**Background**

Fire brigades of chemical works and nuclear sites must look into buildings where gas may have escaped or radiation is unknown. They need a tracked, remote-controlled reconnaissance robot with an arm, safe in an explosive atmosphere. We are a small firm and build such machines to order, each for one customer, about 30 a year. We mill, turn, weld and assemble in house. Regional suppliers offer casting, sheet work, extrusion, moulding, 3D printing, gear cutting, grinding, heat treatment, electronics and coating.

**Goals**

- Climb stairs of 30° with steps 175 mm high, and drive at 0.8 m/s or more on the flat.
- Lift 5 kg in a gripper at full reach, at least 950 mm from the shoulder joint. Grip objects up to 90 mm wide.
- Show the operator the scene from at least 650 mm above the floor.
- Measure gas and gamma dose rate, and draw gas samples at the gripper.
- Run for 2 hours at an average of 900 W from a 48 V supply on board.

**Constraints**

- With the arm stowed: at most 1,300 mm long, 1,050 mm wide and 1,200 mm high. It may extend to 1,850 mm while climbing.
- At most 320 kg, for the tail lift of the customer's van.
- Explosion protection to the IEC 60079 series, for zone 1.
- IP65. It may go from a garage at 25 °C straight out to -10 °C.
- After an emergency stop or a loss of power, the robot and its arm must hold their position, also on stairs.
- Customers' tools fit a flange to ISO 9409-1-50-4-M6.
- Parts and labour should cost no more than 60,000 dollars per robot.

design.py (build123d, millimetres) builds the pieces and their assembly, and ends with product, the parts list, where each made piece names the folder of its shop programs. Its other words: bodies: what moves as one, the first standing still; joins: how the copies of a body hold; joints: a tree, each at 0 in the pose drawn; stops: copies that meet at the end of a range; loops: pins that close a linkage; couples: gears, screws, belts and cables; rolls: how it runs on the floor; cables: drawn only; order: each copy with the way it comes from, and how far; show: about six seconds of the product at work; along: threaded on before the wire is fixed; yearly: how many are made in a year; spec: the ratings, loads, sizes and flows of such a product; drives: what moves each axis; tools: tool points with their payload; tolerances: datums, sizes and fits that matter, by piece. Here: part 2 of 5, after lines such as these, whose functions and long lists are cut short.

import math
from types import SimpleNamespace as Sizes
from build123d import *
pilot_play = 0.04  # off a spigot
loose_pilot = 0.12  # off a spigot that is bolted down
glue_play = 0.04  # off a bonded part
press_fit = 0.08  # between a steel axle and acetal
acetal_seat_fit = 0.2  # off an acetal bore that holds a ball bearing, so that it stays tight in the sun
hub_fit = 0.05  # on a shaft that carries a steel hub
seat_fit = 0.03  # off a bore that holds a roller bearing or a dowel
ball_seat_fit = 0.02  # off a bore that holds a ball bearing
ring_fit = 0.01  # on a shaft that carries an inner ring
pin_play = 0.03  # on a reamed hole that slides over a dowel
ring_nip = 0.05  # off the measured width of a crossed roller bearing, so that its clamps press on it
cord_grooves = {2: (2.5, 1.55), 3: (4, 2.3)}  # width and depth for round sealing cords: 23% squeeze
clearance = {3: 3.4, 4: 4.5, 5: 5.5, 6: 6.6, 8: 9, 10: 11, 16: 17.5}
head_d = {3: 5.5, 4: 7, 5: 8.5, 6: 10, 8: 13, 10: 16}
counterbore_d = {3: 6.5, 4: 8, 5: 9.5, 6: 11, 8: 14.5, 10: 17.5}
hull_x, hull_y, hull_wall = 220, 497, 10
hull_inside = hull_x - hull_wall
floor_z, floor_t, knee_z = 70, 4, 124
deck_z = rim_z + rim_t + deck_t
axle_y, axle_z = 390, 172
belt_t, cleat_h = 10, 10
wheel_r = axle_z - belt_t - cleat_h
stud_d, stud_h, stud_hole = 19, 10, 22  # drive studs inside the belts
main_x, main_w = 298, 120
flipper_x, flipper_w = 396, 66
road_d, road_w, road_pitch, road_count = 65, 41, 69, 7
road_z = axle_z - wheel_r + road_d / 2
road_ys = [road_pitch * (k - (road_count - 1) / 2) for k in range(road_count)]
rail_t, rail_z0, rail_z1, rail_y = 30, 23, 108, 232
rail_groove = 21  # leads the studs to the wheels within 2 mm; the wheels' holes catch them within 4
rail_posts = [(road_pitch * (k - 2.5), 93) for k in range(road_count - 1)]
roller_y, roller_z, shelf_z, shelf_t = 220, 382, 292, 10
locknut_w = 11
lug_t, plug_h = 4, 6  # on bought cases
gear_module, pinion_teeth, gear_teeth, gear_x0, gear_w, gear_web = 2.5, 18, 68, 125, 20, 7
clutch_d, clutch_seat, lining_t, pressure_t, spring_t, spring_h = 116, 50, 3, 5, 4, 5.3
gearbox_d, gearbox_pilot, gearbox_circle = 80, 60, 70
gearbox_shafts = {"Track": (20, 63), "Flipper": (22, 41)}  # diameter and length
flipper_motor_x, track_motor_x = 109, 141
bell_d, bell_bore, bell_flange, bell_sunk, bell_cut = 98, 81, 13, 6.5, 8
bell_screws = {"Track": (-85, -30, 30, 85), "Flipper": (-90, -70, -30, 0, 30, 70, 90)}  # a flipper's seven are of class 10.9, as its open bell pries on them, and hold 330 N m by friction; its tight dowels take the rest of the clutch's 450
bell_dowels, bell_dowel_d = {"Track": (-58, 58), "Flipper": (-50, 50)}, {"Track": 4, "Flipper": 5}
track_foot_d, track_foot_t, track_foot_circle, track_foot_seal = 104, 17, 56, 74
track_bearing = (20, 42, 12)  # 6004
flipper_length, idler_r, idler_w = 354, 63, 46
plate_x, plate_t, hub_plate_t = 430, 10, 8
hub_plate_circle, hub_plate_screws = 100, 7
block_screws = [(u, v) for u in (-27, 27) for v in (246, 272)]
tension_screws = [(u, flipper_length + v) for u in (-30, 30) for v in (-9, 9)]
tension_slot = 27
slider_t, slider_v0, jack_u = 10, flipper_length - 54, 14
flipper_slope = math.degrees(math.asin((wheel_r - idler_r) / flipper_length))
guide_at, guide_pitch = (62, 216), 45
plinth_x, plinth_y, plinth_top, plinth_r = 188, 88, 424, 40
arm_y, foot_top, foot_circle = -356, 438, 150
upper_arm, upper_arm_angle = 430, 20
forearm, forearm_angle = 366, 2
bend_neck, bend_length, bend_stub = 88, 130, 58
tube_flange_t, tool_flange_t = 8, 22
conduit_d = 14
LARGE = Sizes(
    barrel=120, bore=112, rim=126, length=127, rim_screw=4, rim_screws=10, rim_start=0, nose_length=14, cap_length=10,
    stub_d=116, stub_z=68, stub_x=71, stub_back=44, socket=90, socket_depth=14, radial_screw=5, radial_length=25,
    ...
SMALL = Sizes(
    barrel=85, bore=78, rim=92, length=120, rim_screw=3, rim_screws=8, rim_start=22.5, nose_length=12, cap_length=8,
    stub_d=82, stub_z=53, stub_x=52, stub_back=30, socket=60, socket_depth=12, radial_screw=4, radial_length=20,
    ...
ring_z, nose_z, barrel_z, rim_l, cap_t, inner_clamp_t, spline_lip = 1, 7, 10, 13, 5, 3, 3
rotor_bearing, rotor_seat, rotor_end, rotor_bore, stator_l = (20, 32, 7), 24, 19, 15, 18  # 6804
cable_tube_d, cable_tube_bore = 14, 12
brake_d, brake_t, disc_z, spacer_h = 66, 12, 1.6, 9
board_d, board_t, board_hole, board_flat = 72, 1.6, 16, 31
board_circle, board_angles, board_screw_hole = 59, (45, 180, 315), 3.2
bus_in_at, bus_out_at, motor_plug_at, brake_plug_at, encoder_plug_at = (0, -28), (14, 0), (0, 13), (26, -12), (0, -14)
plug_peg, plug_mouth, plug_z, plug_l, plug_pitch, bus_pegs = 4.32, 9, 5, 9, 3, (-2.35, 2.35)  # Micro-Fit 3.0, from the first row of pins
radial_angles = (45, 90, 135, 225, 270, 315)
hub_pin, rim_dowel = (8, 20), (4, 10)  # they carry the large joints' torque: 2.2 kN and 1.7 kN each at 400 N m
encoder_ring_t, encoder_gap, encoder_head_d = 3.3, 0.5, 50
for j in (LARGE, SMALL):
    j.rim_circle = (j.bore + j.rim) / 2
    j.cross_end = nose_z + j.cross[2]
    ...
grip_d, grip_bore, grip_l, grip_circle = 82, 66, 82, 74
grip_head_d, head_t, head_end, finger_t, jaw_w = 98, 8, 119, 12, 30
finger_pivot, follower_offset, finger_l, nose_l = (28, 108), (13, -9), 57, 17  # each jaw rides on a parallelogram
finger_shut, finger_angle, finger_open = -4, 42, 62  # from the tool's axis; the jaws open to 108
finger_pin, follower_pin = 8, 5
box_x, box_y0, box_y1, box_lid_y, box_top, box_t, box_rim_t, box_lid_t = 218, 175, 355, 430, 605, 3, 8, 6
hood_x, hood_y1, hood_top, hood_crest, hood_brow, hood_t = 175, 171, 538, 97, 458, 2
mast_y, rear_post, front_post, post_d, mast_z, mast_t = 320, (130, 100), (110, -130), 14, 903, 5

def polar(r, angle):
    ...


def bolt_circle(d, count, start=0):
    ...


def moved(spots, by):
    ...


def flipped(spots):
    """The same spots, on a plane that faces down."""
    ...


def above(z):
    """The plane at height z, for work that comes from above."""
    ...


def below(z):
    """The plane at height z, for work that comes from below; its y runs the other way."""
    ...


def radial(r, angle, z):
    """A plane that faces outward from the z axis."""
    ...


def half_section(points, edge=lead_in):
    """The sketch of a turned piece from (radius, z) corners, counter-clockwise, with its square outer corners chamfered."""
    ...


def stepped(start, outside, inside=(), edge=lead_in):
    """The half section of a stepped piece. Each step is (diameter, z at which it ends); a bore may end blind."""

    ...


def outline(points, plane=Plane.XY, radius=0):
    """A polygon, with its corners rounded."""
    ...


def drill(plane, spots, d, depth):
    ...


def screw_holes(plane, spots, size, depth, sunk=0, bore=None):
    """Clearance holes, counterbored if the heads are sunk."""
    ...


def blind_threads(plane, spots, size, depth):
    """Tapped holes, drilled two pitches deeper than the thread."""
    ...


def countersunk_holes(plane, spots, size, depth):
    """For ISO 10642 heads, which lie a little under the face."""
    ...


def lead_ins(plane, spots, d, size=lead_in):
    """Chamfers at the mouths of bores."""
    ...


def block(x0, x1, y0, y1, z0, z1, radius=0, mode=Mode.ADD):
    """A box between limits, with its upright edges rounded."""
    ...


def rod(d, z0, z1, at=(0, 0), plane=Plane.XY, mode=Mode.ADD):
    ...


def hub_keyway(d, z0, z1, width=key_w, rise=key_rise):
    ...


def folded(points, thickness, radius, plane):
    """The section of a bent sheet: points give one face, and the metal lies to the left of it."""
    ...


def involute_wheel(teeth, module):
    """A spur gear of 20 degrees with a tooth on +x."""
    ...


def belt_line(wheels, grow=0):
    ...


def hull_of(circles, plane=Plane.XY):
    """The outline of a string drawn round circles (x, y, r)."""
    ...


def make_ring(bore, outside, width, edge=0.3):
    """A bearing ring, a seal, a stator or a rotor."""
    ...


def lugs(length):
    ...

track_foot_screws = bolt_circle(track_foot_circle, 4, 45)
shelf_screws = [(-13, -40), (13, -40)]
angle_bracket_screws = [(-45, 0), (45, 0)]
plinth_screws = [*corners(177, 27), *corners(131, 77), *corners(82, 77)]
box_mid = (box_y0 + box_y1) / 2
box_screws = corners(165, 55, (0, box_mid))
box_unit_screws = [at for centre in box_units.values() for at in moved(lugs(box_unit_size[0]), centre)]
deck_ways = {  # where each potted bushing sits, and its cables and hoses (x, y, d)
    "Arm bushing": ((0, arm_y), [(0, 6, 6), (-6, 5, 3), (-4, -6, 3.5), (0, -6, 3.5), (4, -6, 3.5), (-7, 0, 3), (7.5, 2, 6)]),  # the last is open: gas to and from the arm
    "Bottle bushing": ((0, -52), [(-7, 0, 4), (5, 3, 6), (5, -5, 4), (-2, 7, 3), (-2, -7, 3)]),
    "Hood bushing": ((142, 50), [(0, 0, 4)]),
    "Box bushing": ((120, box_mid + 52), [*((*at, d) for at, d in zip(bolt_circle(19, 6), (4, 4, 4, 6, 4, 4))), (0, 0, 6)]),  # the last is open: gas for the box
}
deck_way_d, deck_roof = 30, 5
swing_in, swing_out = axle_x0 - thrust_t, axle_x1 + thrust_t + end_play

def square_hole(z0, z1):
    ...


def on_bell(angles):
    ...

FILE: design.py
def motor_bell(kind, length):
    """Carries a gearbox off the hull's side; it is cut away toward the axle, on -x. The gearbox's screws lie under its face."""
    with BuildPart() as bell:
        revolve(stepped(0, [(bell_d, length)], [(gearbox_pilot, 3.5), (52, bell_flange), (bell_bore, length)]), Axis.Z)
        block(-bell_d, -bell_cut, -bell_d, bell_d, bell_flange, length, mode=Mode.SUBTRACT)
        screw_holes(above(bell_flange), bolt_circle(gearbox_circle, 4, 45), 6, bell_flange, bell_sunk, head_d[6] + 0.5)
        blind_threads(above(length), on_bell(bell_screws[kind]), 5, 13)
        drill(above(length), on_bell(bell_dowels[kind]), bell_dowel_d[kind] - seat_fit, 9)
    return bell.part


def make_flipper_bell():
    return motor_bell("Flipper", hull_inside - flipper_motor_x)


track_foot_x, track_foot_sunk = hull_inside - track_foot_t, 9


def make_track_bell():
    return motor_bell("Track", track_foot_x - track_motor_x)


def make_track_foot():
    """Closes the track bell, and holds the bearing that takes half of the chain's pull off the gearbox. Its O-ring seals the slots in the hull's side."""
    (width, depth), (_, seat, seat_l), top = cord_grooves[2], track_bearing, above(track_foot_t)
    with BuildPart() as foot:
        revolve(stepped(0, [(track_foot_d, track_foot_t)], [(seat + ball_seat_fit, seat_l + 0.5)]), Axis.Z)
        with BuildSketch(top):
            Circle(track_foot_seal / 2 + 1 + width / 2)
            Circle(track_foot_seal / 2 + 1 - width / 2, mode=Mode.SUBTRACT)
        extrude(amount=-depth, mode=Mode.SUBTRACT)
        drill(top, track_foot_screws, 8, track_foot_t)
        screw_holes(top, on_bell(bell_screws["Track"]), 5, track_foot_t, track_foot_sunk, head_d[5] + 0.5)
        drill(below(0), on_bell(bell_dowels["Track"]), bell_dowel_d["Track"] + pin_play, 7)
    return foot.part


pinion_shaft = gearbox_shafts["Flipper"][0]
pinion_bore = pinion_shaft - 0.02  # shrunk on at 250 C, below its tempering heat, so that no force goes through the gearbox, and cooled with air at once


def make_pinion():
    with BuildPart() as pinion:
        extrude(involute_wheel(pinion_teeth, gear_module), gear_w + 2, dir=(0, 0, 1))
        drill(above(gear_w + 2), [(0, 0)], pinion_bore, gear_w + 2)
        hub_keyway(pinion_shaft, 0, gear_w + 2, 6, 2.8)
    return pinion.part


web_x = gear_x0 + (gear_w - gear_web) / 2
clutch_x0 = web_x - lining_t - pressure_t - spring_h - locknut_w - 1
clutch_flange_x = web_x + gear_web + lining_t
clutch_lug_w, clutch_lug_r, clutch_slot_l = 12, 19, web_x - lining_t - clutch_x0 + 1


def make_flipper_gear():
    recess = (gear_w - gear_web) / 2
    with BuildPart() as gear:
        extrude(involute_wheel(gear_teeth, gear_module), gear_w, dir=(0, 0, 1))
        drill(above(gear_w), [(0, 0)], 152, recess)
        drill(below(0), [(0, 0)], 152, recess)
        drill(above(gear_w), [(0, 0)], clutch_seat + 0.1, gear_w)
        drill(above(gear_w), bolt_circle(clutch_d + 18, 18), 14, gear_w)  # for lightness, outside the linings
    return gear.part


def clutch_lugs(play=0):
    """Four of them share the pressure plate's half of the slip torque: 2.4 kN each."""
    with BuildSketch() as lugs, PolarLocations(clutch_lug_r + play, 4):
        RectangleRounded(clutch_seat / 4, clutch_lug_w - play, 3, align=(Align.MIN, Align.CENTER))
    return lugs.sketch


def make_clutch_hub():
    """M50 x 1.5 for the setting nut, and four slots that drive the pressure plate."""
    flange, length, seat = clutch_flange_x - clutch_x0, swing_in - clutch_x0, clutch_seat / 2
    with BuildPart() as hub:
        revolve(half_section([(0, 0), (seat, 0), (seat, flange), (clutch_d / 2, flange), (clutch_d / 2, flange + 4), (28, length), (0, length)]), Axis.Z)
        extrude(clutch_lugs(), clutch_slot_l, mode=Mode.SUBTRACT)
        square_hole(0, length)
    return hub.part


def make_clutch_lining():
    with BuildPart() as lining:
        with BuildSketch():
            Circle(clutch_d / 2)
            Circle(clutch_seat / 2 + 0.25, mode=Mode.SUBTRACT)
        extrude(amount=lining_t)
    return lining.part


def make_pressure_plate():
    with BuildPart() as plate:
        with BuildSketch():
            Circle(clutch_d / 2)
            Circle(clutch_seat / 2 + 0.15, mode=Mode.SUBTRACT)
            add(clutch_lugs(0.3))
        extrude(amount=pressure_t)
    return plate.part


def make_disc_spring():
    """DIN 2093, pressed from 7 free to its fitted height: 17 kN, at which the linings slip at 450 N m."""
    with BuildPart() as spring:
        revolve(half_section([(25.5, 0), (30, 0), (50, spring_h - spring_t), (50, spring_h), (46, spring_h), (25.5, spring_t)], 0), Axis.Z)
    return spring.part


def make_end_washer():
    with BuildPart() as washer:
        with BuildSketch():
            Circle(22)
            Circle(clearance[8] / 2, mode=Mode.SUBTRACT)
        extrude(amount=5)
    return washer.part


magnet_t, angle_sensor_d, angle_sensor_t, angle_gap = 10, 28, 12, 2
angle_bracket_t, angle_bracket_w, angle_bracket_x = 3, 56, round(clutch_x0 - 5 - magnet_t - angle_gap - angle_sensor_t)
angle_z = axle_z - floor_z - floor_t
angle_line = [(-angle_bracket_x, angle_z + 12), (-angle_bracket_x, 0), (angle_bracket_x, 0), (angle_bracket_x, angle_z + 12)]


def make_angle_bracket():
    """Stands on the floor between two swing shafts, and holds a sensor before the end of each."""
    with BuildPart() as bracket:
        extrude(folded(angle_line, angle_bracket_t, angle_bracket_t, Plane.XZ), angle_bracket_w / 2, both=True)
        screw_holes(above(angle_bracket_t), angle_bracket_screws, 5, angle_bracket_t)
        for side in (-1, 1):
            drill(Plane((side * angle_bracket_x, 0, angle_z), x_dir=(0, 1, 0), z_dir=(side, 0, 0)), lugs(angle_sensor_d), 4, angle_bracket_t)
    return bracket.part


def make_angle_sensor():
    """Reads the swing shaft itself, so that a slip of the clutch loses no angle."""
    with BuildPart() as sensor:
        revolve(stepped(0, [(angle_sensor_d, angle_sensor_t)], edge=1), Axis.Z)
        block(-angle_sensor_d / 2 - 13, angle_sensor_d / 2 + 13, -7, 7, 0, lug_t, 3)
        block(-5, 5, 0, angle_sensor_d / 2 + plug_h, 2, angle_sensor_t - 2)  # keyed socket
        screw_holes(above(lug_t), lugs(angle_sensor_d), 4, lug_t)
    return sensor.part


# ---------------------------------------------------------------- road wheels and upper rollers

rail_sunk = 13
road_bearing = (12, 32, 10)  # 6201
road_seat = road_bearing[1] - ball_seat_fit


def bearing_seats(spots):
    """Two 6201 seats, one from each face of a piece as thick as the rail."""
    drill(above(rail_t), spots, road_bearing[1] - 5, rail_t)
    for z in (rail_t, road_bearing[2]):
        drill(above(z), spots, road_seat, road_bearing[2])
    lead_ins(above(rail_t), spots, road_seat)
    lead_ins(below(0), flipped(spots), road_seat)


rail_flare, post_spigot = 20, (17, 4)
rail_groove_line = [(-rail_y - 1, 14), (rail_flare - rail_y, rail_groove / 2), (rail_y - rail_flare, rail_groove / 2), (rail_y + 1, 14)]
rail_groove_line += flipped(rail_groove_line)[::-1]
rail_groove_depth = belt_t + cleat_h + stud_h + 2 - rail_z0


def make_rail():
    """x along the hull, y up from the road wheels' axles. The notches let a key reach the pod's lower screws."""
    bottom, top, shoulder, last = rail_z0 - road_z, rail_z1 - road_z, 21, rail_posts[-1][0] + 15
    with BuildPart() as rail:
        with BuildSketch():
            add(outline([(-rail_y, bottom), (rail_y, bottom), (rail_y, shoulder), (last, top), (-last, top), (-rail_y, shoulder)], radius=12))
            with Locations(*[(y, shoulder + 2) for y in road_ys[1:-1]]):
                RectangleRounded(road_pitch - 30, top, 14, align=(Align.CENTER, Align.MIN), mode=Mode.SUBTRACT)
        extrude(amount=rail_t)
        extrude(outline(rail_groove_line, Plane((0, bottom, rail_t / 2), x_dir=(1, 0, 0), z_dir=(0, 1, 0))), rail_groove_depth, dir=(0, 1, 0), mode=Mode.SUBTRACT)
        bearing_seats([(y, 0) for y in road_ys])
        drill(above(rail_t), [(y, 4) for y, _ in rail_posts], 18, rail_t)  # for lightness
        screw_holes(above(rail_t), moved(rail_posts, (0, -road_z)), 10, rail_t, rail_sunk)
        drill(below(0), flipped(moved(rail_posts, (0, -road_z))), post_spigot[0], post_spigot[1] + 0.5)
    return rail.part


rail_post_l = main_x - rail_t / 2 - hull_x


def make_rail_post():
    """Its shoulder on the rail is at z = 0. The wide foot holds 100 N m before it lifts off the hull."""
    bore, spigot = clearance[10] / 2, (post_spigot[0] - loose_pilot) / 2
    with BuildPart() as post:
        revolve(half_section([(bore, -post_spigot[1]), (spigot, -post_spigot[1]), (spigot, 0), (12, 0), (14, rail_post_l - 22), (19, rail_post_l - 8), (19, rail_post_l), (bore, rail_post_l)]), Axis.Z)
    return post.part


road_axle_d, road_recess = road_bearing[0] + ring_fit, 3
clip_groove, clip_t, clip_z = 11.5, 1, rail_t / 2 + road_w + 2 - road_recess  # DIN 471


def make_road_wheel():
    """The boss at z = 0 lies on the bearing's inner ring."""
    end = road_w + 2
    with BuildPart() as wheel:
        revolve(stepped(0, [(17, 2), (road_d, end)], [(road_axle_d - press_fit, end - road_recess), (38, end)], 1), Axis.Z)
    return wheel.part


def make_road_axle():
    half, groove_end = clip_z + road_recess, clip_z + clip_t + 0.1
    with BuildPart() as axle:
        revolve(stepped(-half, [(road_axle_d, -groove_end), (clip_groove, -clip_z), (road_axle_d, clip_z), (clip_groove, groove_end), (road_axle_d, half)]), Axis.Z)
    return axle.part


def make_circlip():
    eyes = [(7.2, -2.4), (7.2, 2.4)]
    with BuildPart() as clip:
        with BuildSketch():
            with Locations((-0.45, 0)):
                Circle(7.1)
            with Locations(*eyes):
                Circle(1.8)
                Circle(0.85, mode=Mode.SUBTRACT)
            Circle(clip_groove / 2, mode=Mode.SUBTRACT)
            Rectangle(10, 1.6, align=(Align.MIN, Align.CENTER), mode=Mode.SUBTRACT)
        extrude(amount=clip_t)
    return clip.part


carrier_drop, carrier_corner = 44, 8
carrier_r = road_d / 2 - stud_h - 2.5


def make_roller_carrier():
    """Its head is round, so that the belt's studs pass it by 2.5 mm at any height of the roller."""
    x, y = carrier_r - carrier_corner, carrier_corner - carrier_drop
    with BuildPart() as carrier:
        extrude(hull_of([(0, 0, carrier_r), (-x, y, carrier_corner), (x, y, carrier_corner)]), rail_t, dir=(0, 0, 1))
        bearing_seats([(0, 0)])
        blind_threads(Plane((0, -carrier_drop, rail_t / 2), x_dir=(1, 0, 0), z_dir=(0, -1, 0)), [(0, 0)], 16, 18)
    return carrier.part


shelf_w, shelf_drop, shelf_reach = 48, 60, 100


def make_roller_shelf():
    """Extruded angle: x along the hull, y down from its top, z outward from the hull's side."""
    section = [(0, 0), (shelf_drop, 0), (shelf_drop, shelf_t), (shelf_t, shelf_t), (shelf_t, shelf_reach), (0, shelf_reach)]
    with BuildPart() as shelf:
        extrude(outline(section, Plane.YZ), shelf_w / 2, both=True)
        screw_holes(above(shelf_t), flipped(shelf_screws), 8, shelf_t)
        screw_holes(Plane.XZ, [(0, main_x - hull_x)], 16, shelf_t)
    return shelf.part


# ---------------------------------------------------------------- flippers

hub_screws = bolt_circle(hub_plate_circle, hub_plate_screws, 90)
hub_boss_d, hub_boss_spigot, hub_boss_z = 52, 47, swing_out - plate_x - plate_t
guide_screws = moved([polar(k * guide_pitch, 90 + flipper_slope) for k in (-1, 0, 1)], guide_at)


def make_flipper_plate():
    face = above(plate_t)
    with BuildPart() as plate:
        extrude(hull_of([(0, 0, 66), (79, 125, 30), (0, flipper_length + 2, 53), (-79, 125, 30)]), plate_t, dir=(0, 0, 1))
        drill(face, [(0, 0)], hub_boss_d + 1, plate_t)
        drill(face, hub_screws, 8, plate_t)
        screw_holes(face, [(side * u, v) for side in (-1, 1) for u, v in guide_screws] + block_screws, 6, plate_t)
        block(-28, 28, slider_v0 - 9, slider_v0 + 15, 0, plate_t, 4, Mode.SUBTRACT)
        with BuildSketch():
            with Locations((0, flipper_length + 6)):
                SlotOverall(58, 38, rotation=90)
            with Locations(*[(u, flipper_length) for u in (-30, 30)]):
                SlotOverall(40, 8, rotation=90)
        extrude(amount=plate_t, mode=Mode.SUBTRACT)
        extrude(outline([(0, 160), (36, 230), (-36, 230)], face, 6), 2, dir=(0, 0, -1), mode=Mode.SUBTRACT)
        for side in (-1, 1):
            extrude(outline([(side * u, v) for u, v in ((10, 143), (54, 72), (69, 140), (50, 212))], face, 6), 2, dir=(0, 0, -1), mode=Mode.SUBTRACT)
    return plate.part


def make_hub_plate():
    """Its face on the flipper plate is at z = 0."""
    with BuildPart() as plate:
        extrude(hull_of([(0, 0, 60), (0, 84, 30)]), hub_plate_t, dir=(0, 0, 1))
        drill(above(hub_plate_t), [(0, 0)], hub_boss_spigot + 0.2, hub_plate_t)
        screw_holes(above(hub_plate_t), hub_screws, 8, hub_plate_t)
        with BuildSketch(), Locations((-13, 86), (13, 86)):
            SlotOverall(32, 15, rotation=90)
        extrude(amount=hub_plate_t, mode=Mode.SUBTRACT)
    return plate.part


def make_hub_boss():
    """Welded into the hub plate from outside, in a chamfer, and ground flush."""
    collar, spigot, weld = hub_boss_d / 2, hub_boss_spigot / 2, 2.5
    with BuildPart() as boss:
        revolve(half_section([(0, hub_boss_z), (collar, hub_boss_z), (collar, 0), (spigot, 0), (spigot, hub_plate_t - weld),
                              (spigot - weld, hub_plate_t), (0, hub_plate_t)]), Axis.Z)
        square_hole(hub_boss_z, hub_plate_t)
    return boss.part


def make_hub_cap():
    with BuildPart() as cap:
        revolve(stepped(0, [(64, 6)], [(clearance[8], 6)], 1), Axis.Z)
    return cap.part


def make_tension_plate():
    with BuildPart() as plate:
        with BuildSketch():
            Circle(44)
            Rectangle(100, 54, mode=Mode.INTERSECT)
            fillet(vertices(), 6)
        extrude(amount=5)
        with BuildSketch(), Locations(*[(u, -tension_slot / 2 + v - flipper_length) for u, v in tension_screws[1::2]]):
            SlotCenterToCenter(tension_slot, clearance[6], rotation=90)
        extrude(amount=5, mode=Mode.SUBTRACT)
    return plate.part


def make_idler_slider():
    with BuildPart() as slider:
        extrude(outline([(-24, slider_v0 - flipper_length), (24, slider_v0 - flipper_length), (41, -20), (41, 22), (-41, 22), (-41, -20)], radius=5), slider_t)
        drill(above(slider_t), moved(tension_screws, (0, -flipper_length)), 6, slider_t)
        drill(above(slider_t), [(0, 0)], 10, slider_t)
    return slider.part


block_v0, block_v1, block_t = 237, slider_v0 - 16, 12


def make_jack_block():
    """Its face on the flipper plate is at z = 0."""
    with BuildPart() as jack:
        block(-36, 36, block_v0, block_v1, -block_t, 0, 4)
        drill(above(0), block_screws, 6, block_t)
        for u in (-jack_u, jack_u):
            top = Plane((u, block_v1, -slider_t / 2), x_dir=(1, 0, 0), z_dir=(0, 1, 0))
            drill(top, [(0, 0)], 6, 16)
            drill(top.offset(-16), [(0, 0)], clearance[6], block_v1 - block_v0 - 16)
    return jack.part


guide_l, guide_depth = 116, 62


def make_belt_guide():
    """An angle that backs the flipper belt: x toward the belt from the middle screw, y along the belt, z = 0 on the flipper plate."""
    face = wheel_r - 1 - Vector(guide_at).dot(Vector(polar(1, flipper_slope)))
    mid = flipper_x - plate_x
    back, groove = face - stud_h - 3.5, face - stud_h
    section = [(-8, 0), (-8, -12), (back, -12), (back, -guide_depth), (face, -guide_depth), (face, mid - 11), (groove, mid - 11), (groove, mid + 11), (face, mid + 11), (face, 0)]
    with BuildPart() as guide:
        extrude(outline(section, Plane.XZ), guide_l / 2, both=True)
        drill(above(0), [(0, k * guide_pitch) for k in (-1, 0, 1)], 6, 12)
    return guide.part


idler_bearing = (20, 42, 12)  # 6004, with C3 play as both rings are tight

idler_x0 = flipper_x - idler_w / 2
idler_axle_l, idler_play = plate_x - slider_t - idler_x0, 0.2


def make_idler():
    seat = idler_bearing[1] - acetal_seat_fit
    with BuildPart() as idler:
        revolve(stepped(0, [(2 * idler_r, idler_w / 2 - 11), (2 * (idler_r - stud_h - 1), idler_w / 2 + 11), (2 * idler_r, idler_w)],
                        [(seat, idler_bearing[2]), (36, idler_w - idler_bearing[2]), (seat, idler_w)]), Axis.Z)
    return idler.part


def make_idler_axle():
    """It stands proud of the bearings, so that the screw clamps the axle and not the balls."""
    with BuildPart() as axle:
        revolve(stepped(-idler_play, [(idler_bearing[0] + ring_fit, idler_w), (26, idler_axle_l)], [(10.5, idler_axle_l)], 0.3), Axis.Z)
    return axle.part


def make_idler_cap():
    with BuildPart() as cap:
        revolve(stepped(-11, [(42, -1), (26, 0)], [(counterbore_d[10], idler_play - 3), (clearance[10], 0)]), Axis.Z)
    return cap.part


# ---------------------------------------------------------------- arm: base

foot_d, foot_flange_z, foot_flange_t, foot_neck = 168, plinth_top - 6, 6, 118
foot_screws = bolt_circle(foot_circle, 8, 22.5)
junction_screws, junction_way = [(x, 38) for x in (-40, 20)], (-18, 30)
plinth_h, plinth_sunk = plinth_top - deck_z, 17


def make_plinth():
    front = Plane((0, -plinth_y, 0), x_dir=(1, 0, 0), z_dir=(0, -1, 0))
    roof = plinth_h - 18
    with BuildPart() as plinth:
        block(-plinth_x, plinth_x, -plinth_y, plinth_y, 0, plinth_h, plinth_r)
        chamfer(plinth.edges().group_by(Axis.Z)[-1], 2)
        with BuildSketch() as room:
            RectangleRounded(2 * plinth_x - 16, 2 * plinth_y - 16, 28)
            with Locations(*plinth_screws):
                Circle(10, mode=Mode.SUBTRACT)
            fillet([v for v in vertices() if any(math.dist((v.X, v.Y), at) < 10.01 for at in plinth_screws)], 9.5)
        extrude(amount=roof, mode=Mode.SUBTRACT)
        for side in (-1, 1):
            block(side * 92, side * 162, -62, 62, roof, plinth_h - 7, 14, Mode.SUBTRACT)
        drill(above(plinth_h), [(0, 0)], foot_d, plinth_top - foot_flange_z)
        drill(above(plinth_h), [(0, 0)], 60, plinth_h)
        drill(above(foot_flange_z - deck_z), foot_screws, 8, 12)
        screw_holes(above(plinth_h), plinth_screws, 6, plinth_h, plinth_sunk)
        screw_holes(front, junction_screws, 5, 8)
        drill(front, [junction_way], 20, 8)
    return plinth.part


def radial_holes(j, outside, z, frame=Plane.XY):
    """For the screws that hold a joint's hub in its socket, and the pins that drive it."""
    for angle in radial_angles:
        seat = Plane(frame.location * radial(outside / 2, angle, z).location)
        countersunk_holes(seat, [(0, 0)], j.radial_screw, (outside - j.socket) / 2 + 1)
    for angle in j.pin_angles:
        drill(Plane(frame.location * radial(outside / 2, angle, z).location), [(0, 0)], hub_pin[0] - seat_fit, (outside - j.socket) / 2 + 1)


def make_arm_foot():
    """Eight M8 on a circle of 150. The face that carries the arm is at z = 0."""
    bottom = foot_flange_z - foot_top
    with BuildPart() as foot:
        revolve(stepped(bottom, [(foot_d - loose_pilot, bottom + foot_flange_t), (foot_neck, 0)], [(60, -LARGE.socket_depth), (LARGE.socket, 0)]), Axis.Z)
        countersunk_holes(above(bottom + foot_flange_t), foot_screws, 8, foot_flange_t)
        radial_holes(LARGE, foot_neck, -LARGE.socket_depth / 2)
    return foot.part


junction_x0, junction_step, junction_x1, junction_z0 = -66, -27, 45, 5
junction_way_d, junction_cables = 12, bolt_circle(5, 3, -30)
junction_seam = [(junction_step - 2, -34), (junction_step - 2, -14), (20, -14), (20, -26)]  # on its top


def make_junction_box():
    """x across, y up from the deck, z forward from the plinth."""
    with BuildPart() as box:
        block(junction_x0, junction_x1, junction_z0, plinth_h - 2, 0, 38, 4)
        block(junction_step, junction_x1, junction_z0 + 16, plinth_h - 2, 38, 50, 4)
        block(-30, 10, 14, 62, 0, 32, 7, Mode.SUBTRACT)
        drill(above(50), [(6, 50)], 30, 1)
        with BuildSketch(Plane((0, plinth_h - 2, 0), x_dir=(1, 0, 0), z_dir=(0, 1, 0))):
            for start, end in zip(junction_seam, junction_seam[1:]):
                add(hull_of([(*start, 1.5), (*end, 1.5)]))
        extrude(amount=-1, mode=Mode.SUBTRACT)
        drill(above(50), [junction_way], junction_way_d, 50)
        blind_threads(below(0), flipped(junction_screws), 5, 10)
    return box.part


def make_junction_bushing():
    with BuildPart() as bushing:
        revolve(stepped(32, [(junction_way_d - 0.1, 50)]), Axis.Z)
        drill(above(50), junction_cables, 3.5, 18)
    return bushing.part


# ---------------------------------------------------------------- arm: housings and tubes


barrel_lead_in = 0.7  # wider than the O-ring stands out


def stub_face(x, z):
    """The face of a housing's side collar; its x runs along the barrel."""
    return Plane((x, 0, z), x_dir=(0, 0, 1), z_dir=(1, 0, 0))


def side_collar(j, x, z):
    """The collar's back is coned, for draft."""
    r, back = j.stub_d / 2, j.stub_back
    revolve(outline([(back - 3, z), (x, z), (x, z + r), (back, z + r)], Plane.XZ), Axis((0, 0, z), (1, 0, 0)))


def gussets(j):
    r, t = j.stub_d / 2 - 2, 2.5
    for side in (-1, 1):
        with BuildSketch(Plane.XZ.offset(-side * r * 0.6)) as root, Locations((j.stub_back + 1, j.stub_z)):
            Rectangle(j.stub_back - 8, 2 * t + 2, align=(Align.MAX, Align.CENTER))
        with BuildSketch(Plane.XZ.offset(-side * r)) as crest, Locations((j.stub_back + 1, j.stub_z)):
            Rectangle(j.stub_back - 9, 2 * t, align=(Align.MAX, Align.CENTER))
        loft([root.sketch, crest.sketch])


def barrel_outline(j):
    r, rim = j.barrel / 2, j.rim / 2
    return [(rim, barrel_z), (rim, barrel_z + rim_l), (r, barrel_z + rim_l + 2), (r, j.length - rim_l - 2), (rim, j.length - rim_l), (rim, j.length)]


def rim_spots(j):
    return bolt_circle(j.rim_circle, j.rim_screws, j.rim_start)


def dowel_spots(j):
    return [polar(j.rim_circle / 2, angle) for angle in j.dowel_angles]


def tube_spots(j):
    return bolt_circle(j.tube_circle, j.tube_screws, j.tube_start)


def housing_body(j):
    """The outside of a joint's sand casting."""
    with BuildPart() as body:
        revolve(half_section([(0, barrel_z), *barrel_outline(j), (0, j.length)], 0), Axis.Z)
        side_collar(j, j.stub_x, j.stub_z)
        gussets(j)
    return body.part


def collar_bores(j, face, for_tube):
    drill(face, [(0, 0)], j.socket, j.socket_depth)
    lead_ins(face, [(0, 0)], j.socket)
    drill(face, [(0, 0)], j.socket - 12, face.origin.X)
    if for_tube:
        blind_threads(face, tube_spots(j), j.tube_screw, j.tube_length - tube_flange_t + 1.5)
    else:
        radial_holes(j, j.stub_d, -j.socket_depth / 2, face)


def joint_housing(j, for_tube):
    with BuildPart() as housing:
        add(housing_body(j))
        rod(j.bore, barrel_z, j.length, mode=Mode.SUBTRACT)
        for end in (below(barrel_z), above(j.length)):
            lead_ins(end, [(0, 0)], j.bore, barrel_lead_in)
        collar_bores(j, stub_face(j.stub_x, j.stub_z), for_tube)
        blind_threads(below(barrel_z), rim_spots(j), j.rim_screw, 2.5 * j.rim_screw)
        blind_threads(above(j.length), rim_spots(j), j.rim_screw, 2.5 * j.rim_screw)
        for at in dowel_spots(j):
            drill(below(barrel_z), flipped([at]), rim_dowel[0] - seat_fit, rim_dowel[1] - 2)
    return housing.part


def make_base_housing():
    return joint_housing(LARGE, False)


def make_arm_housing():
    return joint_housing(LARGE, True)


def make_forearm_housing():
    return joint_housing(SMALL, True)


def make_wrist_housing():
    with BuildPart() as housing:
        add(joint_housing(SMALL, False))
        blind_threads(Plane((guide_screw_xs[1], -SMALL.stub_d / 2, SMALL.stub_z), x_dir=(1, 0, 0), z_dir=(0, -1, 0)), [(0, 0)], 4, 12)  # for the conduit guide
    return housing.part


bend_outline = [(LARGE.stub_d / 2, 0), (LARGE.stub_d / 2, 24), (SMALL.rim / 2 + 2, 52), (SMALL.rim / 2, bend_length)]


def bend_body():
    with BuildPart() as body:
        revolve(half_section([(0, 0), *bend_outline, (0, bend_length)], 0), Axis.Z)
        side_collar(SMALL, bend_stub, bend_neck)
    return body.part


def make_elbow_bend():
    with BuildPart() as bend:
        add(bend_body())
        rod(SMALL.bore, 0, bend_length, mode=Mode.SUBTRACT)
        rod(LARGE.socket, 0, LARGE.socket_depth, mode=Mode.SUBTRACT)
        lead_ins(below(0), [(0, 0)], LARGE.socket)
        lead_ins(above(bend_length), [(0, 0)], SMALL.bore, barrel_lead_in)
        radial_holes(LARGE, LARGE.stub_d, -LARGE.socket_depth / 2, below(0))
        collar_bores(SMALL, stub_face(bend_stub, bend_neck), True)
        blind_threads(above(bend_length), rim_spots(SMALL), SMALL.rim_screw, 2.5 * SMALL.rim_screw)
    return bend.part


upper_tube_l, forearm_tube_l = upper_arm - 2 * LARGE.stub_x, forearm - bend_stub - SMALL.stub_x


def arm_tube(j, length):
    spigot, hub, t = j.socket - pilot_play, j.tube_circle - head_d[j.tube_screw] - 1.5, tube_flange_t
    with BuildPart() as tube:
        revolve(stepped(-5, [(spigot, 0), (j.stub_d, t), (hub, t + 16), (j.tube_d, length - t - 16), (hub, length - t), (j.stub_d, length), (spigot, length + 5)],
                        [(j.tube_bore, length + 5)]), Axis.Z)
        for z in (t, length):
            screw_holes(above(z), tube_spots(j), j.tube_screw, t)
    return tube.part


def make_upper_arm_tube():
    return arm_tube(LARGE, upper_tube_l)


def make_forearm_tube():
    return arm_tube(SMALL, forearm_tube_l)


band_w, band_t = 12, 0.8
band_conduits = [polar((LARGE.tube_d + conduit_d) / 2, 180 + a) for a in (-8.3, 8.3)]


def make_tube_band():
    """Two worm-drive bands, end to end, hold both conduits on the inner side of the upper arm."""
    r = LARGE.tube_d / 2
    with BuildPart() as band:
        bundle = [(0, 0, r), *((*at, conduit_d / 2 + 0.1) for at in band_conduits)]
        extrude(Face(Wire(belt_line(bundle, band_t)), [Wire(belt_line(bundle))]), band_w / 2, both=True)
        with Locations(*[radial(r + 4.5, angle, 0) for angle in (-100, 5)]):
            Cylinder(4, 20, rotation=(90, 0, 0))
    return band.part


clamp_t, clamp_w, clamp_h, clamp_split, strap_h = 10, 42, 82, 0.5, 22
conduit_holes = [(-13, 68), (13, 68)]
clamp_screw_x = clamp_w - 5


def make_conduit_standoff():
    with BuildPart() as standoff:
        with BuildSketch():
            Polygon((-clamp_w, clamp_split), (clamp_w, clamp_split), (clamp_w - 7, clamp_h), (7 - clamp_w, clamp_h), align=None)
            Circle(SMALL.tube_d / 2, mode=Mode.SUBTRACT)
            with Locations((0, 44)):
                SlotOverall(58, 12, mode=Mode.SUBTRACT)
            with Locations(*conduit_holes):
                Circle(conduit_d / 2 + 0.5, mode=Mode.SUBTRACT)
        extrude(amount=clamp_t / 2, both=True)
        blind_threads(Plane.XZ.offset(-clamp_split), [(-clamp_screw_x, 0), (clamp_screw_x, 0)], 4, 9)
    return standoff.part


def make_standoff_strap():
    with BuildPart() as strap:
        with BuildSketch():
            Circle(SMALL.tube_d / 2 + 5)
            Rectangle(2 * clamp_w, 2 * strap_h)
            Circle(SMALL.tube_d / 2, mode=Mode.SUBTRACT)
            with Locations((0, -clamp_split)):
                Rectangle(100, 60, align=(Align.CENTER, Align.MIN), mode=Mode.SUBTRACT)
        extrude(amount=clamp_t / 2, both=True)
        screw_holes(Plane.XZ.offset(strap_h), [(-clamp_screw_x, 0), (clamp_screw_x, 0)], 4, strap_h)
    return strap.part


guide_t, guide_holes, guide_screw_xs = 10, [(-68, -4), (-68, -27)], (SMALL.stub_x - SMALL.socket_depth / 2, 35)
guide_top = Plane((0, 56, 0), x_dir=(1, 0, 0), z_dir=(0, 1, 0))


def make_conduit_guide():
    """Reaches over the last wrist housing, in that housing's x, with y the other way."""
    seat = SMALL.stub_d / 2
    with BuildPart() as guide:
        extrude(outline([(51, seat), (51, 56), (-74, 56), (-74, 14), (-80, 8), (-80, -40), (-56, -40), (-56, 8), (-64, 14), (-64, 47), (27, 47), (30, seat)], radius=2), guide_t / 2, both=True)
        drill(above(guide_t / 2), guide_holes, conduit_d + 1, guide_t)
        screw_holes(guide_top, [(x, 0) for x in guide_screw_xs], 4, 56 - seat)
    return guide.part


# ---------------------------------------------------------------- arm: inside the joints

rim_sunk, seal_t, o_ring_cord = 3.5, 4, 2
cap_spigot, o_ring_z = 6, -3


def joint_cap(j):
    """Its face on the housing is at z = 0."""
    spigot, groove = j.bore - 0.1, j.bore - 1.6 * o_ring_cord
    with BuildPart() as cap:
        revolve(stepped(-cap_spigot, [(spigot, o_ring_z - 1.35), (groove, o_ring_z + 1.35), (spigot, 0), (j.rim, cap_t)], [(j.bore - 8, cap_t - 2.5)], 0.4), Axis.Z)
        screw_holes(above(cap_t), rim_spots(j), j.rim_screw, cap_t, 3, j.rim_screw + 5)
    return cap.part


def clamp_ring(j):
    with BuildPart() as ring:
        revolve(stepped(ring_z, [(j.rim, nose_z)], [(j.seal, ring_z + seal_t), (max(j.socket + 1, j.cross[1] - 8), nose_z)], 0.4), Axis.Z)
        screw_holes(below(ring_z), rim_spots(j), j.rim_screw, nose_z - ring_z, rim_sunk, j.rim_screw + 5)
    return ring.part


def tie_spots(j):
    return bolt_circle(j.spline_circle, 8, 22.5)


def cup_spots(j):
    return bolt_circle(j.cup_circle, j.cup_screws)


def bearing_housing(j):
    with BuildPart() as nose:
        revolve(stepped(nose_z, [(j.rim, barrel_z), (j.bore - loose_pilot, j.spline_z)], [(j.cross[1] - seat_fit, j.cross_end - ring_nip), (j.spline_pilot, j.spline_z)]), Axis.Z)
        for at in dowel_spots(j):
            drill(above(barrel_z), [at], rim_dowel[0] + pin_play, barrel_z - nose_z)
        screw_holes(above(barrel_z), rim_spots(j), j.rim_screw, barrel_z - nose_z)
        blind_threads(above(j.spline_z), tie_spots(j), j.tie_screw, j.tie_length - (j.brake_z - j.tie_sunk - j.spline_z) + 1.5)
    return nose.part


def output_hub(j):
    (bore, outside, _), face = j.cross, j.cross_end - j.clamp_boss
    with BuildPart() as hub:
        revolve(stepped(-j.socket_depth, [(j.socket - pilot_play, ring_z + seal_t + 0.5), (bore + 0.3 * (outside - bore), nose_z + ring_nip), (bore + ring_fit, face), (j.cup_pilot - pilot_play, j.cup_z + j.cup_boss - 1)],
                        [(j.socket - 30, -j.hub_floor), (cable_tube_d + glue_play, j.cup_z + j.cup_boss - 1)]), Axis.Z)
        blind_threads(above(face), cup_spots(j), j.cup_screw, j.cup_length - j.cup_boss - inner_clamp_t - j.clamp_boss + 2)
        for angle in radial_angles:
            drill(radial(j.socket / 2, angle, -j.socket_depth / 2), [(0, 0)], j.radial_screw, 16)
        for angle in j.pin_angles:
            drill(radial(j.socket / 2, angle, -j.socket_depth / 2), [(0, 0)], hub_pin[0] + pin_play, 10)
    return hub.part


def inner_clamp(j):
    """Its face on the bearing is at z = 0. The large one reaches into the ring, so that only its lip is thin."""
    bore, outside, _ = j.cross
    boss = [(bore - loose_pilot, 0)] if j.clamp_boss else []
    with BuildPart() as clamp:
        revolve(stepped(-j.clamp_boss, [*boss, (bore + 0.3 * (outside - bore), inner_clamp_t)], [(j.cup_pilot + 0.3, inner_clamp_t)], j.clamp_boss / 10), Axis.Z)
        screw_holes(above(inner_clamp_t), cup_spots(j), j.cup_screw, inner_clamp_t + j.clamp_boss)
    return clamp.part


def make_flexspline(j):
    with BuildPart() as cup:
        boss = j.cup_circle + head_d[j.cup_screw] + 1
        revolve(half_section([(j.cup_pilot / 2, 0), (boss / 2, 0), (boss / 2, 1), (j.cup_d / 2, 1), (j.cup_d / 2, j.cup_l), (j.cup_d / 2 - 1, j.cup_l),
                              (j.cup_d / 2 - 1, 2), (boss / 2, 2), (boss / 2, j.cup_boss), (j.cup_pilot / 2, j.cup_boss)], 0), Axis.Z)
        screw_holes(above(j.cup_boss), cup_spots(j), j.cup_screw, j.cup_boss)
    return cup.part


def make_circular_spline(j):
    pilot = j.spline_pilot - pilot_play
    with BuildPart() as spline:
        revolve(stepped(-spline_lip, [(pilot, 0), (j.spline_d, j.spline_t), (pilot, j.spline_t + spline_lip - 0.3)], [(j.cup_d + 0.1, j.spline_t + spline_lip - 0.3)], 0.3), Axis.Z)
        screw_holes(above(j.spline_t), tie_spots(j), j.tie_screw, j.spline_t)
    return spline.part


def wave_width(j):
    return j.spline_t - 5


def make_wave_generator(j):
    return make_ring(rotor_end, j.cup_d - 2.1, wave_width(j))


def cable_groove(j, z0, z1):
    drill(above(z1), [(j.way_r, 0)], 10, z1 - z0)


rotor_play = 0.2  # along the axis


def motor_housing(j):
    end = j.shield_z + 2
    with BuildPart() as case:
        revolve(stepped(j.case_z, [(j.case_d, end)], [(j.spline_pilot, j.case_z + spline_lip), (rotor_bearing[1] - 4, j.front_bearing_z - rotor_play), (rotor_bearing[1], j.stator_z - 1),
                                                      (j.stator[0] - 4, j.stator_z), (j.stator[0], end)], 0.3), Axis.Z)
        screw_holes(above(end), tie_spots(j), j.tie_screw, end - j.case_z)
        cable_groove(j, j.case_z, end)
    return case.part


board_spots = [polar(board_circle / 2, a) for a in board_angles]
lead_angle, lead_hole, lead_bush_bore = 90, 6, 3.5


def lead_r(j):
    return (j.stator[0] + j.stator[1]) / 4


def end_shield(j):
    """The motor's leads rise beside the brake: through a hole in the large shield, and along a notch under the brake in the small one."""
    with BuildPart() as shield:
        revolve(stepped(j.shield_z, [(j.stator[0] - pilot_play, j.shield_z + 2), (j.case_d, j.brake_z)],
                        [(rotor_bearing[1], j.shield_z + rotor_bearing[2]), (rotor_bearing[1] - 4, j.brake_z)], 0.3), Axis.Z)
        screw_holes(above(j.brake_z), tie_spots(j), j.tie_screw, j.brake_z - j.shield_z - 2, j.tie_sunk)
        drill(above(j.brake_z), board_spots, 3, j.brake_z - j.shield_z)
        if j is LARGE:
            drill(above(j.brake_z), [polar(lead_r(j), lead_angle)], lead_hole, j.brake_z - j.shield_z)
        else:
            with BuildSketch(above(j.shield_z)):
                SlotCenterPoint(polar(j.case_d / 2, lead_angle), polar(lead_r(j), lead_angle), lead_hole)
            extrude(amount=j.brake_z - j.shield_z, mode=Mode.SUBTRACT)
        cable_groove(j, j.shield_z + 2, j.brake_z)
    return shield.part


def rotor_shaft(j):
    start, end = j.case_z - wave_width(j), j.encoder_z + 1.5
    with BuildPart() as shaft:
        revolve(stepped(start, [(rotor_end + hub_fit, j.case_z), (rotor_bearing[0] + ring_fit, j.front_bearing_z + rotor_bearing[2]), (rotor_seat - glue_play, j.shield_z),
                                (rotor_bearing[0] + ring_fit, j.brake_z + disc_z), (rotor_end + hub_fit, end)], [(rotor_bore, end)], 0.3), Axis.Z)
    return shaft.part


def cable_tube_l(j):
    return j.encoder_z + 5


def cable_tube(j):
    with BuildPart() as tube:
        with BuildSketch():
            Circle(cable_tube_d / 2)
            Circle(cable_tube_bore / 2, mode=Mode.SUBTRACT)
        extrude(amount=cable_tube_l(j))
    return tube.part


def make_brake_body():
    with BuildPart() as brake:
        revolve(stepped(0, [(brake_d, brake_t)], [(27, 1.5), (38, 4.5), (27, brake_t)], 0.3), Axis.Z)
        screw_holes(above(brake_t), board_spots, 3, brake_t)
    return brake.part


brake_hub_d, brake_hub_flats, brake_hub_play, brake_disc_t = 26, 23, 0.06, 2.8


def brake_hub_outline(play=0):
    with BuildSketch(above(disc_z)) as square:
        Circle((brake_hub_d + play) / 2)
        Rectangle(brake_hub_flats + play, brake_hub_flats + play, mode=Mode.INTERSECT)
    return square.sketch


def make_brake_hub():
    with BuildPart() as hub:
        extrude(brake_hub_outline(), brake_t + 0.3 - disc_z)
        drill(above(brake_t + 0.3), [(0, 0)], rotor_end, brake_t)
    return hub.part


def make_brake_disc():
    """It floats on the hub's flats, so that the rotor's end play never pushes it against the brake's faces."""
    with BuildPart() as disc:
        revolve(stepped(disc_z, [(37, disc_z + brake_disc_t)], edge=0.3), Axis.Z)
        extrude(brake_hub_outline(brake_hub_play), brake_disc_t, mode=Mode.SUBTRACT)
    return disc.part


def make_motor_encoder():
    with BuildPart() as ring:
        revolve(stepped(0, [(42, encoder_ring_t)], [(rotor_end + hub_fit + glue_play, 1.5), (32, encoder_ring_t)], 0.2), Axis.Z)
    return ring.part


encoder_roof = 0.3 + encoder_ring_t + encoder_gap


def make_encoder_head():
    """Reads both rings. Their poles are 1.3 mm wide, so the field of each dies away long before the other's sensor."""
    with BuildPart() as head:
        revolve(stepped(0, [(encoder_head_d, encoder_roof + 1.2)], [(44, encoder_roof), (board_hole, encoder_roof + 1.2)], 0.2), Axis.Z)
    return head.part


def make_board_spacer():
    """Its long stud also holds the brake."""
    with BuildPart() as spacer:
        with BuildSketch():
            RegularPolygon(2.5, 6, major_radius=False)
        extrude(amount=spacer_h)
        rod(3, -brake_t - 5.5, 0)
        drill(above(spacer_h), [(0, 0)], 3, 6)
    return spacer.part


def make_driver_board():
    with BuildPart() as board:
        with BuildSketch():
            Circle(board_d / 2)
            Circle(board_hole / 2, mode=Mode.SUBTRACT)
            with PolarLocations(board_flat, 2, angular_range=180):  # ways for the cables
                Rectangle(20, board_d, align=(Align.MIN, Align.CENTER), mode=Mode.SUBTRACT)
        extrude(amount=board_t)
        drill(above(board_t), board_spots, board_screw_hole, board_t)
        pegs = moved([(0, plug_peg)], motor_plug_at) + moved([(a, plug_peg) for a in bus_pegs], bus_in_at) + moved([(plug_peg, a) for a in bus_pegs], bus_out_at)
        drill(above(board_t), pegs, 3, board_t)
    return board.part


def make_large_cap():
    return joint_cap(LARGE)


def make_small_cap():
    return joint_cap(SMALL)


def make_large_clamp_ring():
    return clamp_ring(LARGE)


def make_small_clamp_ring():
    return clamp_ring(SMALL)


def make_large_bearing_housing():
    return bearing_housing(LARGE)


def make_small_bearing_housing():
    return bearing_housing(SMALL)


def make_large_output_hub():
    return output_hub(LARGE)


def make_small_output_hub():
    return output_hub(SMALL)


def make_large_inner_clamp():
    return inner_clamp(LARGE)


def make_small_inner_clamp():
    return inner_clamp(SMALL)


def make_large_motor_housing():
    return motor_housing(LARGE)


def make_small_motor_housing():
    return motor_housing(SMALL)


def make_large_end_shield():
    return end_shield(LARGE)


def make_small_end_shield():
    return end_shield(SMALL)


def make_large_rotor_shaft():
    return rotor_shaft(LARGE)


def make_small_rotor_shaft():
    return rotor_shaft(SMALL)


def make_large_cable_tube():
    return cable_tube(LARGE)


def make_small_cable_tube():
    return cable_tube(SMALL)


# ---------------------------------------------------------------- gripper

flange_d, flange_circle, flange_recess, flange_pin = 86, 50, 31.5, (0, 25)  # ISO 9409-1-50-4-M6
flange_screws = bolt_circle(flange_circle, 4, 45)
grip_floor = 6
grip_motor_screws, grip_motor_z, grip_motor_l = [(0, -27), (0, 27)], grip_l - 3, 66
grip_screws = bolt_circle(grip_circle, 4, 45)
mount_flat, mount_zs = grip_d / 2 - 2, (14, 32)
probe_wall, probe_wall_top = 13, 42  # the probe's screws are slackened to fold it, so their holes are blind
valve_seat, inlet_seat = radial(grip_d / 2, 15, 52), radial(grip_d / 2, 195, 70)
fork_gap = finger_t + 0.6
follower_pivot = moved([finger_pivot], follower_offset)[0]


def make_tool_flange():
    """ISO 9409-1-50-4-M6; its face is at z = 0."""
    j, floor = SMALL, SMALL.socket_depth - tool_flange_t
    with BuildPart() as flange:
        revolve(stepped(-tool_flange_t, [(flange_d, 0)], [(j.socket, floor), (cable_tube_d, -5), (flange_recess, 0)], 1), Axis.Z)
        drill(above(0), flange_screws, 6, -floor)
        drill(above(0), [flange_pin], 6, 7)
        radial_holes(j, flange_d, -j.socket_depth / 2, below(-tool_flange_t))
    return flange.part


def make_gripper_body():
    with BuildPart() as body:
        revolve(stepped(-4, [(flange_recess - loose_pilot, 0), (grip_d, grip_l)], [(0, probe_wall_top), (grip_bore, grip_l)]), Axis.Z)
        with BuildSketch(above(grip_floor)):
            Circle(grip_bore / 2 - 1)
            with Locations((0, probe_wall - mount_flat)):
                Rectangle(grip_d, grip_d, align=(Align.CENTER, Align.MAX), mode=Mode.SUBTRACT)
            fillet([v for v in vertices() if v.Y < -1], 8.5)
        extrude(amount=probe_wall_top - grip_floor, mode=Mode.SUBTRACT)
        drill(above(grip_floor), [(0, 0)], cable_tube_d, grip_floor + 4)
        screw_holes(above(grip_floor), flange_screws, 6, grip_floor)
        drill(above(grip_floor), [flange_pin], 6 - seat_fit, grip_floor)
        blind_threads(above(grip_l), grip_screws, 4, 9)
        for side in (-1, 1):
            block(-30, 30, side * mount_flat, side * grip_d, mount_zs[0] - 10, grip_l, mode=Mode.SUBTRACT)
        for z in mount_zs:
            drill(radial(mount_flat, 90, z), [(0, 0)], 5, 8)
            blind_threads(radial(mount_flat, -90, z), [(0, 0)], 5, 8.5)
        for seat in (valve_seat, inlet_seat):
            drill(seat, [(0, 0)], 8, 9)
    return body.part


def make_gripper_head():
    """The fingers swing in the plane of x and z; the probe passes over a flat."""
    floor, cheek = grip_l + head_t, Plane.XZ.offset(jaw_w / 2)
    with BuildPart() as head:
        revolve(stepped(grip_motor_z, [(grip_bore - pilot_play, grip_l), (grip_head_d, head_end)], [(12, head_end)]), Axis.Z)
        for y0, y1 in ((-grip_head_d, -jaw_w / 2), (-fork_gap / 2, fork_gap / 2), (jaw_w / 2, grip_head_d)):
            block(-grip_head_d, grip_head_d, y0, y1, floor, head_end, mode=Mode.SUBTRACT)
        for y0, y1 in ((-grip_head_d, -mount_flat), (mount_flat, grip_head_d)):
            block(-grip_head_d, grip_head_d, y0, y1, grip_l, floor, mode=Mode.SUBTRACT)
        screw_holes(above(floor), grip_screws, 4, head_t)
        drill(above(floor), grip_motor_screws, 4, floor - grip_motor_z)
        for (x, z), d in ((finger_pivot, finger_pin), (follower_pivot, follower_pin)):
            drill(cheek, [(-x, z), (x, z)], d - seat_fit, jaw_w)
    return head.part


def make_grip_gearmotor():
    """A flat motor with its driver, a planetary gearbox, and the thrust bearings and the seal of the screw. Its face is at z = 0."""
    with BuildPart() as case:
        revolve(stepped(-grip_motor_l - 7, [(11, -grip_motor_l), (45, -38), (42, 0)], edge=1), Axis.Z)
        extrude(hull_of([(*grip_motor_screws[0], 5), (15, 0, 4), (*grip_motor_screws[1], 5), (-15, 0, 4)]), 4, dir=(0, 0, -1))
        drill(above(0), [(0, 0)], 10.06, 14)
        screw_holes(above(0), grip_motor_screws, 4, 4)
    return case.part


nose_d, spool_l, spool_x, spool_waist = 8, 16, 15, 6.5
finger_mid = (finger_shut + finger_open) / 2


def nose_at(angle):
    """From the finger's pivot."""
    return polar(nose_l, 180 + finger_mid - angle)


spool_z = finger_pivot[1] + nose_at(finger_angle)[1]
grip_travel = [round(nose_at(angle)[1] - nose_at(finger_angle)[1], 2) for angle in (finger_shut, finger_open)]
grip_screw_l = 45


def make_grip_screw():
    """M8, which locks itself: 1.4 N m draw 1.7 kN, and each jaw presses with 210 N or more."""
    with BuildPart() as screw:
        revolve(stepped(-14, [(10, 10), (8, grip_screw_l)]), Axis.Z)
    return screw.part


def make_grip_spool():
    """The nut of the screw, which the head's slot keeps from turning. x across the tool, y along it."""
    with BuildPart() as spool:
        with BuildSketch():
            Rectangle(2 * spool_x, spool_l)
            with PolarLocations(spool_waist, 2):
                RectangleRounded(spool_x, nose_d + 0.06, 3, align=(Align.MIN, Align.CENTER), mode=Mode.SUBTRACT)
        extrude(amount=fork_gap / 2 - 0.1, both=True)
        drill(Plane.XZ.offset(spool_l / 2), [(0, 0)], 8, spool_l)
    return spool.part


finger_r, follower_r = 7.5, 4.5


def make_finger():
    """About its pivot, with the jaw's pin on +y and the nose toward the tool's axis."""
    nose = nose_at(0)
    with BuildPart() as finger:
        with BuildSketch():
            add(hull_of([(0, 0, finger_r), (0, finger_l, finger_r)]))
            add(hull_of([(0, 0, 4.5), (*nose, 2)]))
            with Locations(nose):
                Circle(nose_d / 2)
        extrude(amount=finger_t / 2, both=True)
        drill(above(finger_t / 2), [(0, 0), (0, finger_l)], finger_pin + pin_play, finger_t)
    return finger.part


def make_follower():
    """Keeps the jaw parallel."""
    with BuildPart() as link:
        extrude(hull_of([(0, 0, follower_r), (0, finger_l, follower_r)]), finger_t / 2, both=True)
        drill(above(finger_t / 2), [(0, 0), (0, finger_l)], follower_pin + pin_play, finger_t)
    return link.part


pad_t, pad_z0, pad_z1 = 3, 8, 44
jaw_face = pad_t - round(finger_pivot[0] + finger_l * math.sin(math.radians(finger_shut)))


def make_jaw():
    """About the finger's pin: x away from the tool's axis, y toward the tip. It is forked round both links."""
    points = [(jaw_face, pad_z0 - 3), (-6, -8), (12, -16), (20, -12), (20, -4), (7, 14), (jaw_face + 7, pad_z1 + 2), (jaw_face, pad_z1 + 2)]
    with BuildPart() as jaw:
        extrude(outline(points, radius=2), jaw_w / 2, both=True)
        block(-30, 30, -20, finger_r + 1.5, -fork_gap / 2, fork_gap / 2, mode=Mode.SUBTRACT)
        drill(above(jaw_w / 2), [(0, 0)], finger_pin - seat_fit, jaw_w)
        drill(above(jaw_w / 2), [follower_offset], follower_pin - seat_fit, jaw_w)
    return jaw.part


def make_finger_pad():
    with BuildPart() as pad:
        block(pad_z0, pad_z1, -jaw_w / 2, jaw_w / 2, 0, pad_t)
    return pad.part


def make_purge_valve():
    """M8, on a bonded seal. It opens only under the pressure of a purge."""
    with BuildPart() as valve:
        revolve(stepped(-6, [(8, 0), (13, 4), (10, 12)]), Axis.Z)
    return valve.part


inlet_h = 16


def make_purge_inlet():
    """M8, with a push-in end for the hose."""
    with BuildPart() as inlet:
        revolve(stepped(-6, [(8, 0), (12, 5), (9, inlet_h)], [(2.5, inlet_h)]), Axis.Z)
    return inlet.part


hose_ports = [(-24, 50), (-43, 44)]
port_face = Plane((16, 0, 0), x_dir=(0, 1, 0), z_dir=(-1, 0, 0))  # of the tool's camera
ferrule_d, ferrule_l, ferrule_thread, ferrule_thread_l, ferrule_way_z = 18, 28, 12, 8, 7


def make_conduit_end():
    """M12 x 1.5. It grips a conduit; the lines that don't go into the camera leave by its sides."""
    with BuildPart() as ferrule:
        revolve(stepped(-ferrule_thread_l, [(ferrule_thread, 0), (ferrule_d, 13), (ferrule_d - 2, 15), (ferrule_d, ferrule_l)], [(7, 18), (conduit_d + 0.2, ferrule_l)]), Axis.Z)
        for angle in (0, 90):
            drill(radial(ferrule_d / 2, angle, ferrule_way_z), [(0, 0)], 6, ferrule_d / 2 - 1)
    return ferrule.part


def make_sample_valve():
    with BuildPart() as valve:
        revolve(stepped(-7, [(8, 0), (14, 6), (10, 28)]), Axis.Z)
        rod(12, -17, 17, (0, 17), Plane.XZ)
    return valve.part


def make_valve_knob():
    with BuildPart() as knob:
        revolve(stepped(28, [(14, 38)], edge=2), Axis.Z)
    return knob.part


def make_tool_camera():
    """A flameproof camera on its foot: x along the tool, y up, z out from the gripper's side."""
    with BuildPart() as camera:
        block(-18, 30, -11, 11, 0, 5, 2)
        block(16, 30, -40, 4, 5, 12)
        block(16, 66, -54, 4, 12, 66, 3)
        rod(32, 66, 68, (-25, 39), Plane.YZ)
        drill(port_face, flipped(hose_ports), ferrule_thread, ferrule_thread_l + 2)
        block(22, 48, -44, -6, 65, 66, 3, Mode.SUBTRACT)  # side cover
        drill(Plane((0, 4, 0), x_dir=(0, 0, 1), z_dir=(0, 1, 0)), [(58, 24), (58, 58)], 5, 1.5)  # the lid's sunk screws
        screw_holes(above(5), [(-9, 0), (9, 0)], 5, 5)
    return camera.part


probe_swing, probe_radius, probe_axis = 90, mount_zs[1] - mount_zs[0], (24, 9)


def make_tool_probe():
    """A dose-rate probe on its foot, about the foot's pivot, in the directions of the camera's frame. It folds aside when the jaws must reach the ground."""
    with BuildPart() as probe:
        with BuildSketch():
            add(hull_of([(20, 0, 9), (0, 0, 9.5), (-probe_radius, 0, 6.5)]))
            with BuildLine(mode=Mode.PRIVATE):
                arc = CenterArc((0, 0), probe_radius, 180, probe_swing)
            SlotArc(arc, 13)
            add(outline([(0, 0), (-probe_radius, 0), (0, -probe_radius)]))
            SlotArc(arc, 5.05, mode=Mode.SUBTRACT)
        extrude(amount=5)
        block(9, 27, -9, 34, 0, 17.5)
        line = Plane((0, *probe_axis), x_dir=(0, 1, 0), z_dir=(1, 0, 0))
        revolve(line * stepped(21, [(16, 223), (24, 235), (34, 263), (22, 273), (29, 299)], edge=2), Axis(line.origin, line.z_dir))
        drill(above(5), [(0, 0)], 5.05, 5)
    return probe.part


# ---------------------------------------------------------------- deck boxes

box_h = box_top - box_lid_t - box_rim_t - deck_z - box_t
box_line = [(-box_x, box_y1 - box_mid), (-box_x, box_y0 - box_mid), (box_x, box_y0 - box_mid), (box_x, box_y1 - box_mid)]
lid_mid, lid_half = (box_y0 + box_lid_y) / 2, (box_lid_y - box_y0) / 2
lid_screws = [(x * (box_x - 10), (lid_half - 10) * k / 2) for x in (-1, 1) for k in range(-2, 3)] + [((box_x - 10) * k / 7, lid_half - 10) for k in range(-5, 6, 2)]
lid_screws += [((box_x - 10) * k / 7, 10 - lid_half) for k in range(-3, 4, 2)]
posts = [(side * x, y) for x, y in (rear_post, front_post) for side in (-1, 1)]
stop_button_at = (-185, 150)

def make_box_floor():
    with BuildPart() as floor:
        block(-box_x, box_x, box_y0 - box_mid, box_y1 - box_mid, 0, box_t, 2 * box_t)
        screw_holes(above(box_t), moved(box_screws, (0, -box_mid)), 6, box_t)
        drill(above(box_t), moved(deck_ways["Box bushing"][:1], (0, -box_mid)), deck_way_d, box_t)
        screw_holes(above(box_t), moved(box_unit_screws, (0, -box_mid)), 4, box_t)
    return floor.part


def make_box_wall():
    with BuildPart() as wall:
        extrude(folded(box_line, box_t, box_t, Plane.XY), box_h, dir=(0, 0, 1))
    return wall.part


def make_box_back():
    with BuildPart() as back:
        block(box_t - box_x, box_x - box_t, 0, box_h, 0, box_t)
        drill(above(box_t), [stop_button_at], 22.5, box_t)
    return back.part


def make_box_rim():
    with BuildPart() as rim:
        block(-box_x, box_x, -lid_half, lid_half, 0, box_rim_t, 4)
        block(22 - box_x, box_x - 22, 26 - lid_half, box_y1 - lid_mid - 16, 0, box_rim_t, 8, Mode.SUBTRACT)
        block(22 - box_x, box_x - 22, box_y1 - lid_mid + 8, lid_half - 22, 0, box_rim_t, 8, Mode.SUBTRACT)  # under the lid's overhang
        drill(above(box_rim_t), lid_screws, 6, box_rim_t)
        drill(above(box_rim_t), moved(posts, (0, mast_y - lid_mid)), 12, box_rim_t)
    return rim.part


def make_box_lid():
    with BuildPart() as lid:
        block(-box_x, box_x, -lid_half, lid_half, 0, box_lid_t, 4)
        screw_holes(above(box_lid_t), lid_screws, 6, box_lid_t)
        screw_holes(above(box_lid_t), moved(posts, (0, mast_y - lid_mid)), 6, box_lid_t)
    return lid.part


def make_stop_button():
    """For a hole of 22.5 (IEC 60947-5-1); the panel's face is at z = 0."""
    with BuildPart() as button:
        revolve(stepped(-40, [(22, 0), (30, 10), (18, 18), (40, 30)], edge=2), Axis.Z)
    return button.part


hood_line = [(hood_y1, hood_top - deck_z - 30), (hood_y1, hood_top - deck_z), (hood_crest, hood_top - deck_z), (0, hood_brow - deck_z), (0, 0)]
hood_side_line = [(-hood_t, hood_top - deck_z), (-hood_t, 0), (22, 0)]
hood_latch_at = (88, 122)
hood_lug_at = (127, 171)
hood_hinge_x, hood_way, hood_way_d = 120, (110, 72), 12  # the sample line comes in at the front


def make_hood():
    with BuildPart() as hood:
        extrude(folded(hood_line, hood_t, hood_t, Plane.YZ), hood_x - hood_t, both=True)
        drill(Plane.XZ, [hood_way], hood_way_d, hood_t)
    return hood.part
